**Hand-over note: combination padlock for luggage**

The customer sells suitcases and travel accessories. Their buyers lose keys, so they want a small combination padlock whose code the owner can change. It will hang on zip pullers, suitcase hasps and gym lockers. They plan on 200,000 a year.

What they need:

- At least 1,000 codes. The owner changes the code by hand, without a tool, and only while the lock is open.
- With any one digit wrong by a single step, the shackle stays shut and moves no more than 1 mm.
- Each digit can be felt as the dial reaches it. Turning a dial takes no more than 4 N at its rim, and no step of a code change takes more than 20 N.
- The shackle passes through 4 mm holes in tabs up to 2 mm thick. Two zip pullers hang in it together, so the clear opening is at least 10 mm wide and 12 mm high.
- Shut, the whole lock stays within 65 mm high, 34 mm wide and 15 mm thick, and weighs no more than 60 g.
- The shut shackle takes a straight pull of 300 N at the middle of its bow without lasting damage.
- Nothing comes off when the lock is open. Travellers drop loose pieces.
- It lasts 10,000 openings.
- It gets rained on and handled with wet hands. It need not be sealed, but it must keep working afterwards.

Processes and suppliers are open.

---

**What the pull and the code ask for**

A thousand codes means three dials with ten positions each. The hardest load is the 300 N pull on the shut shackle. I cannot count on three blocking features sharing it, since casting errors will let one touch first, and with one digit wrong only one blocks at all. Every link in the path therefore has to carry 300 N alone.

The second problem is the code change. Each dial must come loose from the piece that blocks the shackle, but never while the lock is shut.

**Dials round the shackle's own leg**

One layout lays the dials on a level axis under the shackle. It fits the 34 mm width and gives a shorter lock, but the shackle then moves across the dial axis, and a slide and latch have to join the two. I put the dials round the shackle's long leg instead. The leg is then both spindle and bolt.

Each dial turns a hidden sleeve. At its top the sleeve has an inner ledge with one slot, the gate. The leg carries three teeth, one under each ledge. When all three gates face the teeth, the leg lifts.

A tooth starts 0.4 mm under its ledge, is 2.2 mm high, and must end 0.6 mm above a 1.9 mm ledge. The lift is 0.4 + 1.9 + 2.2 + 0.6 = 5.1 mm. Dials, sleeves and teeth share a pitch of 6.6 mm, which leaves 2.9 mm of rib between dial slots 3.7 mm high.

The dials are 13.5 mm across. The body's faces are sunk to 11 mm thick across the dials, so these stand about 1.2 mm proud on both faces for thumb and finger. Two sunk triangles on the narrow edge mark the reading line.

**Changing the code with the shackle**

A separate lever would need its own opening in the body and an interlock to keep it still while the lock is shut. The shackle can do the job. Lifted and turned 90 degrees, its teeth stand on top of the ledges. Pressed down, they sink the three sleeves by 1.8 mm against a spring.

Each sleeve drives its dial through three keys that sit in recesses in the dial's bore. Sunk, the keys clear the recesses by 0.45 mm, or about 0.3 mm with a dial on the floor of its slot, and the dials turn free. One long key per sleeve drops into a keyway in the body before it leaves the dial, so the gates stay in line. If the gates are off, the long keys land on the ribs after 0.35 mm and the dials stay engaged.

A fourth tooth, the index tooth, sits higher on the leg. Shut, it stands on the floor of a notch in the body's top, so a push cannot sink the sleeves. A shallower pocket in the rear half receives it at 90 degrees and keeps the shackle from swinging during the change.

The spring is 0.6 mm stainless wire, 5 mm across, with four active coils. Its rate is 70,000 × 0.6⁴ / (8 × 4.4³ × 4) = 3.3 N/mm. Fitted 1.6 mm short of its free length it lifts with 5.3 N; sunk, it pushes back with 3.4 × 3.3 = 11 N. A bought DIN 125 M3.5 washer spreads its force, because a 5 mm spring would pass inside the lowest sleeve's 7 mm room. The washer landing on the bore's floor ends the stroke.

**The shackle**

The 4 mm hole caps the wire. The short leg only stands in a cup, so the long leg carries the pull 7.8 mm off its axis: 300 × 7.8 = 2,340 N·mm. With 3.6 mm wire the section modulus is π × 3.6³ / 32 = 4.58 mm³, which gives 511 MPa. Wire of 3 mm round the same opening would see about 850 MPa. I choose boron steel 23MnB4, formed soft and then hardened to about 30 HRC, where it yields near 800 MPa.

Cutting the teeth from solid needs bar at least 5 mm thick. Instead a press pinches them up from the wire, with two leaning flats beside each tooth supplying the metal. The flats are longer than a ledge, so a leg pressed sideways could drop in and catch. Shallow 20 degree run-outs above and below the locking teeth prevent that. Tumbling and chrome plating follow hardening.

**Sleeves, dials and the click**

A tooth bears on its ledge over 1.4 mm of width and 1.3 mm of reach, about 1.85 mm²: 300 / 1.85 = 162 MPa. Acetal would crush at less than half that. Die-cast zinc yields at about 220 MPa, so the sleeves are zinc, tumbled and left bare. The dials are zinc too, barrel plated in chrome for wet hands. Grooves, marks and recesses all run along the die's draw.

For the click, three balls and three springs would make six pieces. One stamped leaf of 0.2 mm hard 301 stainless strip has three fingers, one per dial. Each dial has ten grooves 0.3 mm deep, and the finger's rounded nose sits across the groove's lips.

**A body that opens like a book**

A one-piece body would mean feeding dials in from the side and lining them up blind with sleeves pushed up the bore. I split the body through the leg's axis. Each half then holds half of every bore, and the works lie in the open during assembly. At this volume both halves are zinc die castings, tumbled and painted, with cored pockets and walls of about 1.3 mm to keep the weight down.

The rear half carries two tapered posts, 2.6 mm at the root and 25.5 mm apart. They locate the front half and are then spun over into 3.4 mm heads inside recesses. The lower hole is slightly long to take up casting error.

The short leg's cup is a turned brass collar, nickel plated, so the leg rubs on metal and not on paint. A web in the halves grips a groove round its foot, and four small crush ribs stop it rattling.

**Putting it together**

Each dial goes on its sleeve. The three pairs are threaded up the long leg with gates over teeth, then turned off the code so that they hang there. The collar slips on the short leg. The leaf stands in its slot in the rear half, and the greased group is laid in, the dials riding over the fingers' flared tips. The washer follows, then the spring, whose top is pushed under the washer with a blade. The front half goes on, the posts are spun, and the heads are touched up.

**Check against the brief**

- Codes: met, 1,000, changed by hand and only when open.
- One digit wrong: met, 0.4 mm of lift, and about 0.7 mm at the short leg with the long leg's tilt in its bores, against 1 mm.
- Click: to be tested. A dial left more than about 2 degrees short is not drawn in; pointed keys and flared recesses take up the error.
- Dial force: to be tested; I estimate 3 N.
- Code change: to be tested; 11 N from the spring, about 13 N with friction.
- 4 mm hole: met. The curved wire needs 3.7 mm in a 2 mm tab.
- Opening: met, 12.0 mm wide and 14.1 mm high above the collar, against 10 and 12 mm.
- Size: met, 58 × 30 × 13.4 mm, dials included, against 65 × 34 × 15 mm.
- Mass: estimated at 50 g, to be weighed.
- 300 N pull: to be tested. One digit off, the gate's corner cuts the bearing to 1.6 mm², so 188 MPa; with all play against it I estimate 205 MPa against 220. The shackle is tightest at the index tooth, at an estimated 680 MPa against 800. A 7% margin is too thin for an estimate, so the ledge isn't yet shown to hold 300 N. Its worst fit must be worked out and pulled before release; if it dents, the sleeves need a stronger zinc alloy such as ZA-8. In the present zinc, a pull of 450 N would dent a ledge.
- Nothing comes off: met. The top tooth stops under the ceiling of its room, which it overlaps by 1.25 mm.
- 10,000 openings: to be tested, chiefly for wear of the bare zinc keys and ledges and for the leaf.
- Rain: to be tested. The slots are open, and protection rests on paint, plating and grease.

Some weak spots stay open. Two spun posts are the only fastening, so a screwdriver levered through the bow will open the seam. The customer has to say how much prying it must stand; more would take further posts or an interlocking seam. The group is laid in by hand with the collar loose. Paint has to be masked from the bearings. Some inside corners at the post roots and pocket ends are sharp, and need radii before the dies are cut. The dials carry marks, one long for 0 and nine short, so the owner would have to count from 0. Numerals aren't in the model yet and must be added to the dials before release.

design.py (build123d, millimetres) builds the pieces and their assembly, and ends with product, the parts list, where each made piece names the folder of its shop programs. Its other words: bodies: what moves as one, the first standing still; joins: how the copies of a body hold; joints: a tree, each at 0 in the pose drawn; after: joints that move first; holds_by: the pair that keeps a setting, or hand, or load; flexible: thin and springy; stops: copies that meet at the end of a range; followers: pushed along until they touch; springs: their two ends; order: each copy with the way it comes from, and how far; show: about six seconds of the product at work; stands: false if it is held, hung or bolted down; set: formed after fitting; pushed: stays until it is moved on; bends: pressed aside as the other moves; yearly: how many are made in a year; spec: the ratings, loads, sizes and flows of such a product; turn: leaves its place by turning.

FILE: design.py
"""Three-dial resettable luggage padlock. The body halves part on y = 0."""
from functools import cache
from math import copysign, cos, radians, sin, sqrt, tan

from build123d import *


# Body, outside
HEIGHT, BODY_H = 58, 37.5
MID = BODY_H / 2
BARREL = ((12.8, 6.0), (14.8, 6.4), 1.0)  # half width and depth at the ends, the same at the waist, fullness
NECK = ((11.6, 4.7), (13.9, 5.2), 1.15)
ARCH_CROWN, ARCH_FOOT, ARCH_X = 17.9, 13.2, 15  # the shoulders, from MID
BAND_Y, BAND_H, RAMP, BAND_R = 5.5, 17.4, 28, 1.5
EDGE_R, BLEND_R = 0.5, 0.3
MARK_X, MARK_W, MARK_H, MARK_LEAN = -14.1, 2.5, 2.9, 5  # the sunk triangles
PAST_X, PAST_Y = 16, 7  # where cuts have left the body
SKIN_DRAFT, POCKET_DRAFT, DRAFT = 3, 2.5, 1
RIVETS, RECESS_D, RECESS_Y, HEAD_D, HEAD_RIM, HEAD_DOME = (5.5, 31), 4.2, 5, 3.4, 0.7, 0.4
POST_D, POST_PLAY, POST_SLOT = 2.6, 0.05, 0.15  # the tapered posts are the dowels of the halves

# Play
PLAY = 0.3  # between two castings, and across a bore that the seam splits
CLOSE_PLAY = 0.2  # across a one-piece bore, and across the keyway

# Shackle
AXIS_X, SPAN, WIRE = -8.5, 15.6, 3.6
BOW_Z = HEIGHT - WIRE / 2 - SPAN / 2
LONG_END, SHORT_END, END_CHAMFER = 9.7, 37, 0.4
TOOTH_R, TOOTH_W, TOOTH_H, TOOTH_GAP, TOOTH_LEAD, TOOTH_PINCH = 3.2, 1.4, 2.2, 0.4, 0.3, 0.5
INDEX_Z, INDEX_R, INDEX_PINCH, PINCH_LEAN = 33.4, 2.8, 0.5, 25
EASE, EASE_BACK, EASE_ANGLE = 0.3, 0.2, 20  # the run-outs of a locking tooth's pinch: depth, set-back of their axis, slope
LIFT, SINK, RESET_TURN = 5.1, 1.8, 90
NOTCH_R = 3.2

# Dials
DIGITS, PITCH, DIAL_MID, DIAL_D, DIAL_H = 10, 6.6, 18.2, 13.5, 3.2
STEP = 360 / DIGITS
DIALS = [DIAL_MID + k * PITCH for k in (-1, 0, 1)]
OFF_CODE = 3 * STEP
GROOVE_W, GROOVE_DEPTH, GROOVE_FLANK = 1.25, 0.3, 40
GROOVE_LIP = sqrt(DIAL_D**2 - GROOVE_W**2) / 2
TICK_W, TICK_DEPTH, TICK_H = 0.4, 0.25, 1.6
SLOT_H, SLOT_END = 3.7, -3.1
RELIEF_D, RELIEF_H, ROOF_T, KEY_PLAY, MOUTH = 10.7, 1.1, 0.65, 0.2, 0.35
DIAL_ROOM_D, RIM_DRAFT, CORE_DRAFT = 14.4, 1, 1.5

# Sleeves
SLEEVE_D, ROOM_D, LEDGE, GATE_W, STACK_Z = 8.4, 6.9, 1.9, 2, 9.4
KEY_R, KEY_W, KEY_LEAD, KEY_LAND, KEY_INSET = 5, 1.2, 0.45, 0.3, 0.1  # the long key, which drives
SHORT_KEY_W, SHORT_KEY_H, SHORT_KEY_ANGLE = 1, 0.7, 4 * STEP  # the two short keys, which keep the dial level
KEY_FOOT = DIALS[0] - DIAL_H / 2 + KEY_INSET - STACK_Z
KEY_TOP = DIALS[0] + DIAL_H / 2 - ROOF_T - KEY_INSET - STACK_Z
SLEEVE_PARTING, ROOM_H = KEY_TOP - SHORT_KEY_H, PITCH - LEDGE
STACK_TOP = STACK_Z + 3 * PITCH
TEETH = [STACK_Z + k * PITCH - LEDGE - TOOTH_GAP - TOOTH_H for k in (1, 2, 3)]
RESET_TOUCH = STACK_TOP - TEETH[-1]  # the lift at which the teeth stand on the ledges
RESET_LIFT = RESET_TOUCH - SINK

# Collar
COLLAR_D, COLLAR_TOP, CUP_D, COLLAR_R = 6.8, 40.3, 4.2, 0.6
CUP_DEPTH, COLLAR_Z, FOOT_H, WAIST_D, WAIST_H, WAIST_PLAY, DRILL_ANGLE = 3.8, 32.7, 1.2, 4.4, 1.6, 0.4, 140
BEAD_R, BEAD_TOP, BEAD_SPREAD, CRUSH = 0.5, 36.7, 60, 0.04  # the ribs that pinch it
COLLAR_H = COLLAR_TOP - COLLAR_Z

# Coil spring and washer
WASHER_D, WASHER_BORE, WASHER_T = 8, 3.7, 0.5  # DIN 125 for M3.5
SPRING_D, SPRING_WIRE, SPRING_COILS, SPRING_FREE, SPRING_Z = 5, 0.6, 4, 8.1, 2.4
SPRING_H = STACK_Z - WASHER_T - SPRING_Z

# Detent leaf: a plate that stands in a cast slot, and three fingers that fold back from its rear edge to the dials
LEAF_T, LEAF_W, LEAF_R, LEAF_CORNER, LEAF_PLAY = 0.2, 7.8, 0.8, 0.3, 0.05
PLATE_W, FINGER_W, TAB_W, STUB, FOLD_FLAT = 6.8, 2.8, 2, 0.6, 0.3
NOSE_IN, NOSE_FLANK, NOSE_OUT, NOSE_TIP = 60, 0.8, 100, 1.2  # the flared tip is the ramp for the dial on its way in
PRESS, LEAF_FREE = 0.25, 7  # each nose is drawn PRESS into its dial, and springs LEAF_FREE degrees further when free
LEAF_L, BEND_R = 2 * PITCH + FINGER_W, LEAF_R + LEAF_T / 2
NOSE_AT = GROOVE_LIP + sqrt((LEAF_R + LEAF_T) ** 2 - GROOVE_W**2 / 4) - PRESS  # the nose presses into the groove half a step before the parting
FINGER_X = AXIS_X + NOSE_AT * cos(radians(STEP / 2)) + NOSE_FLANK * sin(radians(NOSE_IN)) + BEND_R * (1 - 2 * cos(radians(NOSE_IN)))
FINGER_L = PLATE_W - LEAF_W / 2 + NOSE_AT * sin(radians(STEP / 2)) - 2 * BEND_R * sin(radians(NOSE_IN)) - NOSE_FLANK * cos(radians(NOSE_IN))
LEAF_X = FINGER_X + 2 * BEND_R + FOLD_FLAT + LEAF_T / 2  # the plate's back

# Body, inside
WALL, POCKET_R, CORNER_R, RIB_T, STAGGER, SLOT_LEAD = 1.3, 0.6, 0.4, 1.2, 0.9, 0.5
FLOOR_Y = LEAF_W / 2 + BLEND_R  # the leaf's edges stand where the floor's blends begin
WEB_X, BACK_T = 2.3, 1.5  # the web that carries the posts, the wall behind the leaf
SLOT_FOOT, SLOT_TOP = DIALS[0] - SLOT_H / 2, DIALS[-1] + SLOT_H / 2
BORE_FOOT = STACK_Z - WASHER_T - SINK  # the washer lands here, and ends the resetting stroke
BACK_X = LEAF_X + LEAF_W / 2 * tan(radians(DRAFT))
RIB_END = LEAF_X - LEAF_T - LEAF_PLAY - LEAF_W / 2 * tan(radians(DRAFT))

POCKETS = [  # from x, to x, from z, to z
    (BACK_X + BACK_T, PAST_X, SLOT_FOOT, SLOT_TOP),
    (WEB_X, PAST_X, SLOT_TOP + RIB_T, COLLAR_Z - PLAY - RIB_T),
    (WEB_X, PAST_X, WALL, SLOT_FOOT - RIB_T),
    (AXIS_X + NOTCH_R + RIB_T, WEB_X, RIVETS[1] + WEB_X, BODY_H),
    (AXIS_X + NOTCH_R + RIB_T, -WEB_X, STACK_TOP + RIB_T, BODY_H),
    (AXIS_X + SPRING_D / 2 + WALL, -WEB_X, WALL, BORE_FOOT - RIB_T),
]

BASE = (Align.CENTER, Align.CENTER, Align.MIN)
RADIAL = (Align.MIN, Align.CENTER, Align.MIN)


def lean(run, draft=DRAFT):
    """How far a drafted face leans over run."""
    return abs(run) * tan(radians(draft))


def swell(ends, waist, fullness):
    """The rear half of a barrel with a rounded plan; it starts a little in front of the parting."""
    with BuildPart() as part:
        for z, (a, b) in ((-1, ends), (MID, waist), (BODY_H + 1, ends)):
            flank = fullness * b
            side = [(a, -0.5), (a - flank * tan(radians(SKIN_DRAFT)), flank), (0.8 * a, (32 * b + 1 - 10 * flank) / 20)]  # the curve's crown lies at b
            with BuildSketch(Plane.XY.offset(z)):
                with BuildLine():
                    Bezier(*side, *[(-x, y) for x, y in side[::-1]])
                    Polyline((-a, -0.5), (0, -2), (a, -0.5))
                make_face()
        loft()
    return part.part


def arches(inset=0):
    """All that lies between the two arched shoulders."""
    crown, foot = ARCH_CROWN - inset, ARCH_FOOT - inset
    with BuildPart() as part:
        with BuildSketch(Plane.XZ):
            with BuildLine():
                for way in (1, -1):
                    ThreePointArc((-ARCH_X, MID + way * foot), (0, MID + way * crown), (ARCH_X, MID + way * foot))
                    Line((way * ARCH_X, MID - foot), (way * ARCH_X, MID + foot))
            make_face()
        extrude(amount=-PAST_Y, taper=SKIN_DRAFT)
    return part.part


def block(x0, x1, z0, z1, depth, draft=DRAFT, corner=0):
    """A drafted block that stands on the parting face."""
    with BuildPart() as part:
        with BuildSketch(Plane.XZ) as outline:
            with Locations((x0, z0)):
                Rectangle(x1 - x0, z1 - z0, align=Align.MIN)
            if corner:
                fillet(outline.vertices(), corner)
        extrude(amount=-depth, taper=draft)
        if corner:
            chamfer(part.edges().group_by(Axis.Y)[-1], BLEND_R)
    return part.part


def seat(x, d, z0, z1):
    """Half of an upright bore, with drafted ends."""
    with BuildPart() as part:
        with Locations((x, 0, z0 - 1)):
            Cylinder(d / 2, z1 - z0 + 2, align=BASE)
        add(block(x - d, x + d, z0, z1, d), mode=Mode.INTERSECT)
    return part.part


def off_parting(edges):
    return [e for e in edges if e.center().Y > 0.1]


@cache
def skin():
    """The outside of a half, solid."""
    with BuildPart() as neck:
        add(swell(*NECK))
        add(block(-PAST_X, PAST_X, 0, BODY_H, PAST_Y, SKIN_DRAFT), mode=Mode.INTERSECT)
        fillet(off_parting(neck.edges()), EDGE_R)
    with BuildPart() as part:
        add(swell(*BARREL))
        add(arches(), mode=Mode.INTERSECT)
        fillet(off_parting(part.edges()), EDGE_R)
        add(neck.part)
        fillet(off_parting(part.edges(Select.NEW)), BLEND_R)
        with BuildSketch(Plane.YZ) as band:
            with Locations((BAND_Y, DIAL_MID)):
                flare = BAND_H / 2 + 2 / tan(radians(RAMP))
                Polygon((0, BAND_H / 2), (0, -BAND_H / 2), (2, -flare), (2, flare), align=None)
            fillet(band.vertices().group_by(Axis.X)[0], BAND_R)
        extrude(amount=PAST_X, both=True, mode=Mode.SUBTRACT)
        fillet(part.edges(Select.NEW), BAND_R)
    return part.part


@cache
def hollows():
    """What is cored out of both halves from the parting face."""
    with BuildPart() as part:
        # Pockets that lighten the casting
        for pocket in POCKETS:
            add(block(*pocket, FLOOR_Y, POCKET_DRAFT, POCKET_R))
        (a0, b0), (a1, b1), fullness = BARREL
        add(swell((a0 - WALL, b0 - WALL), (a1 - WALL, b1 - WALL), fullness), mode=Mode.INTERSECT)
        add(arches(WALL), mode=Mode.INTERSECT)
        # Dial slots, which run on inside to the leaf's back wall
        for z in DIALS:
            add(block(-PAST_X, SLOT_END, z - SLOT_H / 2, z + SLOT_H / 2, PAST_Y))
            add(block(-PAST_X, BACK_X, z - SLOT_H / 2, z + SLOT_H / 2, FLOOR_Y, corner=CORNER_R))
            add(seat(AXIS_X, DIAL_ROOM_D, z - SLOT_H / 2, z + SLOT_H / 2))
        # The leaf's slot: the wall is open behind each rib's end, which spares the die a thin blade, and the mouth is flared
        for z in DIALS[:2]:
            add(block(RIB_END, BACK_X + 2 * BACK_T, z + SLOT_H / 2 - STAGGER, z + PITCH - SLOT_H / 2 + STAGGER, FLOOR_Y, corner=CORNER_R))
        add(block(RIB_END - SLOT_LEAD, BACK_X + SLOT_LEAD, SLOT_FOOT - SLOT_LEAD, SLOT_TOP + SLOT_LEAD, SLOT_LEAD + 0.1, 45))
        # Spring pocket, sleeve bore, room of the top tooth, guide of the leg
        add(seat(AXIS_X, SPRING_D + PLAY, SPRING_Z, STACK_Z))
        add(seat(AXIS_X, SLEEVE_D + PLAY, BORE_FOOT - lean(WASHER_D / 2), STACK_TOP + lean(SLEEVE_D / 2)))
        add(seat(AXIS_X, ROOM_D, SLOT_TOP, TEETH[-1] + TOOTH_H + LIFT))
        add(seat(AXIS_X, WIRE + PLAY, SLOT_TOP, BODY_H + 1))
        # Keyway of the long keys, and the notch of the index tooth
        add(block(AXIS_X, AXIS_X + KEY_R + PLAY, SLOT_FOOT - SINK, DIALS[-1], (KEY_W + CLOSE_PLAY) / 2))
        add(block(AXIS_X, AXIS_X + NOTCH_R, INDEX_Z, BODY_H + 1, (TOOTH_W + PLAY) / 2))
        # Seat of the collar, with two crush ribs
        x, waist = AXIS_X + SPAN, COLLAR_Z + FOOT_H
        add(seat(x, COLLAR_D + PLAY, COLLAR_Z - PLAY, waist + WAIST_PLAY))
        add(seat(x, WAIST_D + PLAY, COLLAR_Z, BODY_H))
        add(seat(x, COLLAR_D + PLAY, waist + WAIST_H - lean(COLLAR_D / 2), BODY_H + 1))
        with Locations((x, 0, COLLAR_Z - PLAY)), PolarLocations(COLLAR_D / 2 - CRUSH + BEAD_R, 2, 90 - BEAD_SPREAD / 2, BEAD_SPREAD, endpoint=True):
            Cylinder(BEAD_R, BEAD_TOP - COLLAR_Z + PLAY, align=BASE, mode=Mode.SUBTRACT)
        # Triangles of the reading line
        for z, way in ((SLOT_FOOT, -1), (SLOT_TOP, 1)):
            with BuildSketch(Plane((MARK_X, 0, z), x_dir=(0, 1, 0), z_dir=(1, 0, 0)).rotated((0, way * MARK_LEAN, 0))):
                Polygon((0, -way * 0.2), (MARK_W / 2, way * MARK_H), (0, way * MARK_H), align=None)
            extrude(amount=2, dir=(-1, 0, 0))
    return part.part


@cache
def rear_hollows():
    """The rear half also has the reset pocket."""
    half = (TOOTH_W + PLAY) / 2
    with BuildPart() as part:
        add(hollows())
        add(block(AXIS_X - half, AXIS_X + half, INDEX_Z + RESET_LIFT - PLAY, BODY_H + 1, INDEX_R + PLAY))
    return part.part


def post(spun=True):
    """A rivet post along z, with its domed head or as cast."""
    with BuildPart() as head:
        with BuildSketch(Plane.XZ):
            with BuildLine():
                Polyline((0, HEAD_RIM + HEAD_DOME), (0, 0), (HEAD_D / 2, 0), (HEAD_D / 2, HEAD_RIM))
                TangentArc((0, HEAD_RIM + HEAD_DOME), (HEAD_D / 2, HEAD_RIM), tangent=(1, 0))
            make_face()
        revolve(axis=Axis.Z)
    with BuildPart() as part:
        with BuildSketch():
            Circle(POST_D / 2)
        extrude(amount=RECESS_Y, taper=DRAFT)
        tip = part.faces().sort_by(Axis.Z)[-1]
        if spun:
            add(Pos(0, 0, RECESS_Y) * head.part)
        else:
            extrude(tip, amount=head.part.volume / tip.area, taper=DRAFT)
    return part.part


def rivet_places():
    return [Plane.XZ * Pos(0, z) for z in RIVETS]


def make_rear_half(spun=True):  # its outside mirrors the front
    with BuildPart() as part:
        add(skin())
        add(rear_hollows(), mode=Mode.SUBTRACT)
        add([place * post(spun) for place in rivet_places()])
    return part.part


def rivet_holes():
    """The upper hole is round; the lower one is a little long, and takes up the castings' error in pitch."""
    lower, upper = rivet_places()
    with BuildPart() as part:
        with BuildSketch(lower):
            SlotOverall(POST_D + POST_PLAY + POST_SLOT, POST_D + POST_PLAY, rotation=90)
        with BuildSketch(upper):
            Circle((POST_D + POST_PLAY) / 2)
        extrude(amount=RECESS_Y, taper=DRAFT)
    return part.part


def rivet_recess():
    with BuildPart() as part:
        with BuildSketch(Plane.XY.offset(RECESS_Y)):
            Circle(RECESS_D / 2)
        extrude(amount=2, taper=-SKIN_DRAFT)
    return part.part


def make_front_half():
    with BuildPart() as part:
        add(skin())
        add(hollows(), mode=Mode.SUBTRACT)
        mirror(about=Plane.XZ, mode=Mode.REPLACE)
        add([rivet_holes(), *[place * rivet_recess() for place in rivet_places()]], mode=Mode.SUBTRACT)
    return part.part


def key(*rows):
    """A radial key, tooth or keyway along +x, with a round outer end. Each row is a height, and the width and reach there."""
    with BuildPart() as part:
        with BuildSketch(Plane.XZ):
            Polygon((0, rows[0][0]), *[(reach, z) for z, _, reach in rows], (0, rows[-1][0]), align=None)
        revolve(axis=Axis.Z)
        with BuildSketch(Plane.YZ):
            Polygon(*[(width / 2, z) for z, width, _ in rows], *[(-width / 2, z) for z, width, _ in rows[::-1]], align=None)
        extrude(amount=DIAL_D, mode=Mode.INTERSECT)
    return part.part


def drafted(z, width, reach, run, draft):
    """The row of a key that lies run further on than the given one, and is narrower by the draft."""
    return z + run, width - 2 * lean(run, draft), reach - lean(run, draft)


def frustum(d, z, run, draft):
    """A round core or barrel that is d across at z, and narrower by the draft after run."""
    with BuildPart() as part:
        with BuildSketch(Plane.XY.offset(z)):
            Circle(d / 2)
        extrude(amount=run, taper=draft)
    return part.part


def run_outs():
    """What the pinching die eases above and below a locking tooth, so that the leg slides through a ledge without a step. The leg's back stays round."""
    neck, run = WIRE / 2 + EASE_BACK - EASE, 2 * EASE / tan(radians(EASE_ANGLE))
    with BuildPart() as part:
        with BuildSketch(Plane.XZ):
            Polygon((neck, 0), (neck + 2 * EASE, -run), (neck + 2 * EASE, TOOTH_H + run), (neck, TOOTH_H), align=None)
        revolve(axis=Axis.Z)
    return part.part


def make_shackle(toothed=True):
    with BuildPart() as part:
        with BuildLine(Plane.XZ) as path:
            Line((0, LONG_END), (0, BOW_Z))
            TangentArc((0, BOW_Z), (SPAN, BOW_Z), tangent=(0, 1))
            Line((SPAN, BOW_Z), (SPAN, SHORT_END))
        with BuildSketch(Plane.XY.offset(LONG_END)):
            Circle(WIRE / 2)
        sweep(path=path.line)
        chamfer([f.edge() for f in part.faces().filter_by(Plane.XY)], END_CHAMFER)
        if toothed:  # three locking teeth, bevelled below to find their gates, and the index tooth
            locking = key((0, TOOTH_W - 2 * TOOTH_LEAD, TOOTH_R - TOOTH_LEAD), (TOOTH_LEAD, TOOTH_W, TOOTH_R), (TOOTH_H, TOOTH_W, TOOTH_R))
            index = key((0, TOOTH_W, INDEX_R), (TOOTH_H, TOOTH_W, INDEX_R))
            with Locations([(-EASE_BACK, 0, z) for z in TEETH]):
                add(run_outs(), mode=Mode.SUBTRACT)
            for tooth, pinch, heights in ((locking, TOOTH_PINCH, TEETH), (index, INDEX_PINCH, [INDEX_Z])):
                with Locations([(0, 0, z) for z in heights]):
                    with PolarLocations(WIRE / 2 - pinch, 2, PINCH_LEAN - 90, 180 - 2 * PINCH_LEAN, endpoint=True):  # two leaning flats drive the metal into the tooth
                        Box(WIRE, WIRE, TOOTH_H, align=RADIAL, mode=Mode.SUBTRACT)
                    add(tooth)
    return part.part


def make_collar():
    with BuildPart() as part:
        Cylinder(COLLAR_D / 2, COLLAR_H, align=BASE)
        fillet(part.edges().sort_by(Axis.Z)[-1], COLLAR_R)
        with BuildSketch(Plane.XZ):
            with Locations((WAIST_D / 2, FOOT_H)):
                Rectangle(COLLAR_D, WAIST_H, align=Align.MIN)
            floor = COLLAR_H - CUP_DEPTH
            Polygon((0, COLLAR_H), (0, floor - CUP_D / 2 / tan(radians(DRILL_ANGLE / 2))), (CUP_D / 2, floor), (CUP_D / 2, COLLAR_H), align=None)
        revolve(axis=Axis.Z, mode=Mode.SUBTRACT)
    return part.part


def make_dial():
    """The face of the digit 0 looks toward -x."""
    with BuildPart() as part:
        with BuildSketch():
            Circle(DIAL_D / 2)
            floor_w = GROOVE_W - 2 * (GROOVE_LIP - DIAL_D / 2 + GROOVE_DEPTH) / tan(radians(GROOVE_FLANK))
            with PolarLocations(DIAL_D / 2 - GROOVE_DEPTH, DIGITS, STEP / 2):
                Trapezoid(floor_w + 2 / tan(radians(GROOVE_FLANK)), 1, GROOVE_FLANK, rotation=90, align=(Align.CENTER, Align.MAX), mode=Mode.SUBTRACT)
        extrude(amount=DIAL_H, taper=RIM_DRAFT)
        # Bore, relief, and ten recesses with flared mouths; by their roofs the dial hangs on the sleeve's keys
        add(frustum(SLEEVE_D + CLOSE_PLAY, DIAL_H, -DIAL_H, -CORE_DRAFT), mode=Mode.SUBTRACT)
        add(frustum(RELIEF_D, 0, RELIEF_H, 2 * CORE_DRAFT), mode=Mode.SUBTRACT)
        z, width, reach = throat = RELIEF_H + MOUTH, KEY_W + 2 * KEY_PLAY, KEY_R + KEY_PLAY
        with PolarLocations(0, DIGITS):
            add(key((RELIEF_H, width + 2 * MOUTH, reach + lean(MOUTH, CORE_DRAFT)), throat, drafted(*throat, DIAL_H - ROOF_T - z, CORE_DRAFT)), mode=Mode.SUBTRACT)
        for count, length in ((DIGITS, TICK_H), (1, DIAL_H)):
            with BuildSketch(Plane.XY.offset(DIAL_H)):
                with PolarLocations(DIAL_D / 2 - TICK_DEPTH, count, 180):
                    Rectangle(1, TICK_W, align=RADIAL[:2])
            extrude(amount=-length, taper=RIM_DRAFT, mode=Mode.SUBTRACT)
    return part.part


def pointed_key(width, end):
    """The part of a sleeve's key from the parting to the height end, where it comes to a blunt point."""
    root = SLEEVE_PARTING, width, KEY_R
    run = end - SLEEVE_PARTING
    return key(root, drafted(*root, run - copysign(KEY_LEAD, run), DRAFT), (end, KEY_LAND, KEY_R - KEY_INSET))


def make_sleeve():
    """Gate and long key look toward +x. The keys' points find the dial's recesses above, and the body's keyway below."""
    with BuildPart() as part:
        for run in (PITCH - SLEEVE_PARTING, -SLEEVE_PARTING):
            add(frustum(SLEEVE_D, SLEEVE_PARTING, run, DRAFT / 2))
        add([pointed_key(KEY_W, KEY_TOP), pointed_key(KEY_W, KEY_FOOT)])
        with PolarLocations(0, 2, SHORT_KEY_ANGLE, 360 - 2 * SHORT_KEY_ANGLE, endpoint=True):
            add(pointed_key(SHORT_KEY_W, KEY_TOP))
        # Room, bore and gate all widen away from the ledge's locking face
        add(frustum(ROOM_D, ROOM_H, -ROOM_H, -CORE_DRAFT), mode=Mode.SUBTRACT)
        add(frustum(WIRE + CLOSE_PLAY, ROOM_H, LEDGE, -CORE_DRAFT), mode=Mode.SUBTRACT)
        gate = ROOM_H, GATE_W, ROOM_D / 2
        add(key(gate, drafted(*gate, LEDGE, -CORE_DRAFT)), mode=Mode.SUBTRACT)
    return part.part

def finger():
    with BuildPart() as part:
        with BuildSketch():
            with BuildLine():
                at, heading = (-LEAF_T / 2, PLATE_W), (0, 1)
                for angle, length in ((90, FOLD_FLAT), (90, FINGER_L), (-NOSE_IN, NOSE_FLANK), (NOSE_OUT, NOSE_TIP)):
                    bend = JernArc(at, heading, BEND_R, angle)
                    straight = PolarLine(bend @ 1, length, direction=bend % 1)
                    at, heading = straight @ 1, straight % 1
            trace(line_width=LEAF_T)
        extrude(amount=FINGER_W / 2, both=True)
    return part.part


def make_leaf():
    """Three fingers click into the dials' grooves; two flat tabs between them stand behind the ribs. The plate's front edge lies on y = 0."""
    with BuildPart() as part:
        with BuildSketch(Plane.YZ) as comb:
            Rectangle(PLATE_W - STUB, LEAF_L, align=RADIAL[:2])
            for count, length, width in ((2, LEAF_W, TAB_W), (3, PLATE_W, FINGER_W)):
                with GridLocations(0, PITCH, 1, count):
                    Rectangle(length, width, align=RADIAL[:2])
            _, roots, _, tips = comb.vertices().group_by(Axis.X)
            fillet(roots + tips, LEAF_CORNER)
        extrude(amount=-LEAF_T)
        with Locations([(0, 0, z - DIAL_MID) for z in DIALS]):
            add(finger())
    return part.part


def ring(outer, inner, height):
    with BuildPart() as part:
        Cylinder(outer / 2, height, align=BASE)
        Hole(inner / 2)
    return part.part


if __name__ == "__main__":
    dial, sleeve, scrambled = make_dial(), make_sleeve(), Rot(0, 0, -OFF_CODE)
    assembly = Compound(children=[
        Location() * make_rear_half(),  # Rear half-1
        Location() * make_front_half(),  # Front half-1
        Pos(AXIS_X) * make_shackle(),  # Shackle-1
        Pos(AXIS_X + SPAN, 0, COLLAR_Z) * make_collar(),  # Collar-1
        *[Pos(AXIS_X, 0, z - DIAL_H / 2) * scrambled * dial for z in DIALS],  # Dial
        *[Pos(AXIS_X, 0, STACK_Z + k * PITCH) * scrambled * sleeve for k in range(3)],  # Sleeve
        Pos(LEAF_X, -LEAF_W / 2, DIAL_MID) * make_leaf(),  # Detent leaf-1
        Pos(AXIS_X, 0, STACK_Z - WASHER_T) * ring(WASHER_D, WASHER_BORE, WASHER_T),  # Washer-1
        Pos(AXIS_X, 0, SPRING_Z) * ring(SPRING_D, SPRING_D - 2 * SPRING_WIRE, SPRING_H),  # Spring-1
    ])

THREE = (1, 2, 3)
ON_AXIS = {"at": [AXIS_X, 0, DIAL_MID], "axis": [0, 0, 1]}
CODE = {f"dial {k}": OFF_CODE for k in THREE}
FROM_BELOW, FROM_FRONT = {"from": [0, 0, -1], "travel": 32}, {"from": [0, -1, 0], "travel": 16}
product = {
    "name": "Three-dial combination padlock",
    "yearly": 200000,
    "pieces": {
        "Rear half": {"folder": "rear_half", "material": "zinc", "finish": "#f97008 paint", "set": True},
        "Front half": {"folder": "front_half", "material": "zinc", "finish": "#f97008 paint"},
        "Shackle": {"folder": "shackle", "material": "bolt steel 23MnB4", "finish": "chrome"},  # bent and pinched soft, then hardened and plated
        "Collar": {"folder": "collar", "material": "brass C360", "finish": "nickel"},
        "Dial": {"folder": "dial", "material": "zinc", "finish": "chrome"},
        "Sleeve": {"folder": "sleeve", "material": "zinc", "finish": "zinc"},
        "Detent leaf": {"folder": "detent_leaf", "material": "stainless spring steel 301", "finish": "stainless steel", "flexible": True},
        "Spring": {"folder": "spring", "material": "stainless steel 304", "finish": "stainless steel"},
        "Washer": {"bought": "plain washer DIN 125 M3.5, 3.7 x 8 x 0.5", "material": "stainless steel 304", "finish": "stainless steel", "grams": 0.15},
    },
    "bodies": {
        "body": ["Rear half-1", "Front half-1"],
        "shackle": ["Shackle-1"],
        **{f"dial {k}": [f"Dial-{k}"] for k in THREE},
        **{f"sleeve {k}": [f"Sleeve-{k}"] for k in THREE},
        "washer": ["Washer-1"],  # it carries the three sleeves up and down as one stack
    },
    "joins": [["Rear half-1", "Front half-1", "stake"]],  # riveting also draws the four crush ribs tight on the collar
    "joints": [
        *[{"name": f"dial {k}", "type": "hinge", "on": "body", "moves": f"dial {k}", **ON_AXIS, "holds_by": ["Detent leaf-1", f"Dial-{k}"]} for k in THREE],
        # The code frees the lift, and the lift frees the swing; let go, the shackle drops back or rests on the ledges
        {"name": "shackle", "type": "turn-slide", "on": "body", "moves": "shackle", **ON_AXIS, "range": {"slide": [0, LIFT], "turn": [-180, 180]}, "after": {**CODE, "shackle.slide": LIFT}, "holds_by": "hand"},
        # The teeth of the open, turned shackle push the stack down, and the spring lifts it again
        {"name": "reset", "type": "slide", "on": "body", "moves": "washer", **ON_AXIS, "range": [-SINK, 0], "after": CODE},
        # The sleeves turn in the body's bore and only stand on the washer
        *[{"name": f"sleeve {k}", "type": "hinge", "on": "washer", "moves": f"sleeve {k}", **ON_AXIS} for k in THREE],
    ],
    "followers": [
        *[{"joint": f"sleeve {k}", "between": [f"Sleeve-{k}", f"Dial-{k}"], "pushed": True} for k in THREE],  # dog clutches, which let go while the stack is down
        {"joint": "reset", "between": ["Sleeve-3", "Shackle-1"], "pushed": True},
    ],
    "stops": [
        *[{"joint": "shackle.slide", "at": at, "between": ["Shackle-1", "Rear half-1"]} for at in (0, LIFT)],
        *[{"joint": "reset", "at": at, "between": [copy, "Rear half-1"]} for at, copy in ((0, "Sleeve-3"), (-SINK, "Washer-1"))],
    ],
    "bends": [["Detent leaf-1", f"Dial-{k}"] for k in THREE],
    "springs": [{"copy": "Spring-1", "from": ["body", [AXIS_X, 0, SPRING_Z]], "to": ["washer", [AXIS_X, 0, SPRING_Z + SPRING_H]]}],
    "order": [
        *[{"group": f"pair {k}", "steps": [{"put": [f"Sleeve-{k}"]}, {"put": [f"Dial-{k}"], "from": [0, 0, 1], "travel": 8}]} for k in THREE],
        {"group": "works", "steps": [
            {"put": ["Shackle-1"]},
            *[{"put": [f"@pair {k}"], "turn": {**ON_AXIS, "angle": OFF_CODE}, **FROM_BELOW} for k in (3, 2, 1)],
            {"put": ["Collar-1"], **FROM_BELOW},
        ]},
        {"put": ["Rear half-1"]},
        {"put": ["Detent leaf-1"], **FROM_FRONT},  # it stands unloaded in its slot
        {"put": ["@works"], **FROM_FRONT},  # greased; the dials cam the fingers aside, which then hold them down
        {"put": ["Washer-1"], **FROM_FRONT},
        {"put": ["Spring-1"], **FROM_FRONT},  # foot first; a blade pushes its top under the washer
        {"put": ["Front half-1"], **FROM_FRONT},
    ],
    "show": [
        {"move": CODE, "seconds": 1.2},
        {"move": {"shackle.slide": LIFT}, "seconds": 0.5},
        {"move": {"shackle.turn": RESET_TURN}, "seconds": 0.8},
        {"move": {"shackle.slide": RESET_LIFT}, "seconds": 0.5},
        {"move": {f"dial {k}": OFF_CODE + k * STEP for k in THREE}, "seconds": 0.7},
        {"move": {"shackle.slide": RESET_TOUCH, "reset": 0}, "seconds": 0.4},
        {"move": {"shackle.slide": LIFT}, "seconds": 0.2},
        {"move": {"shackle.turn": 0}, "seconds": 0.8},
        {"move": {"shackle.slide": 0}, "seconds": 0.5},
        {"move": {"dial 1": OFF_CODE + 2 * STEP}, "seconds": 0.3},
    ],
    "stands": False,  # it hangs by its shackle
    "spec": {
        "size": [30, 13, HEIGHT],
        "grams": 50,
        "loads": [{"on": "Shackle-1", "newtons": 300, "way": [0, 0, 1], "at": [AXIS_X + SPAN / 2, 0, HEIGHT - WIRE]}],
    },
}
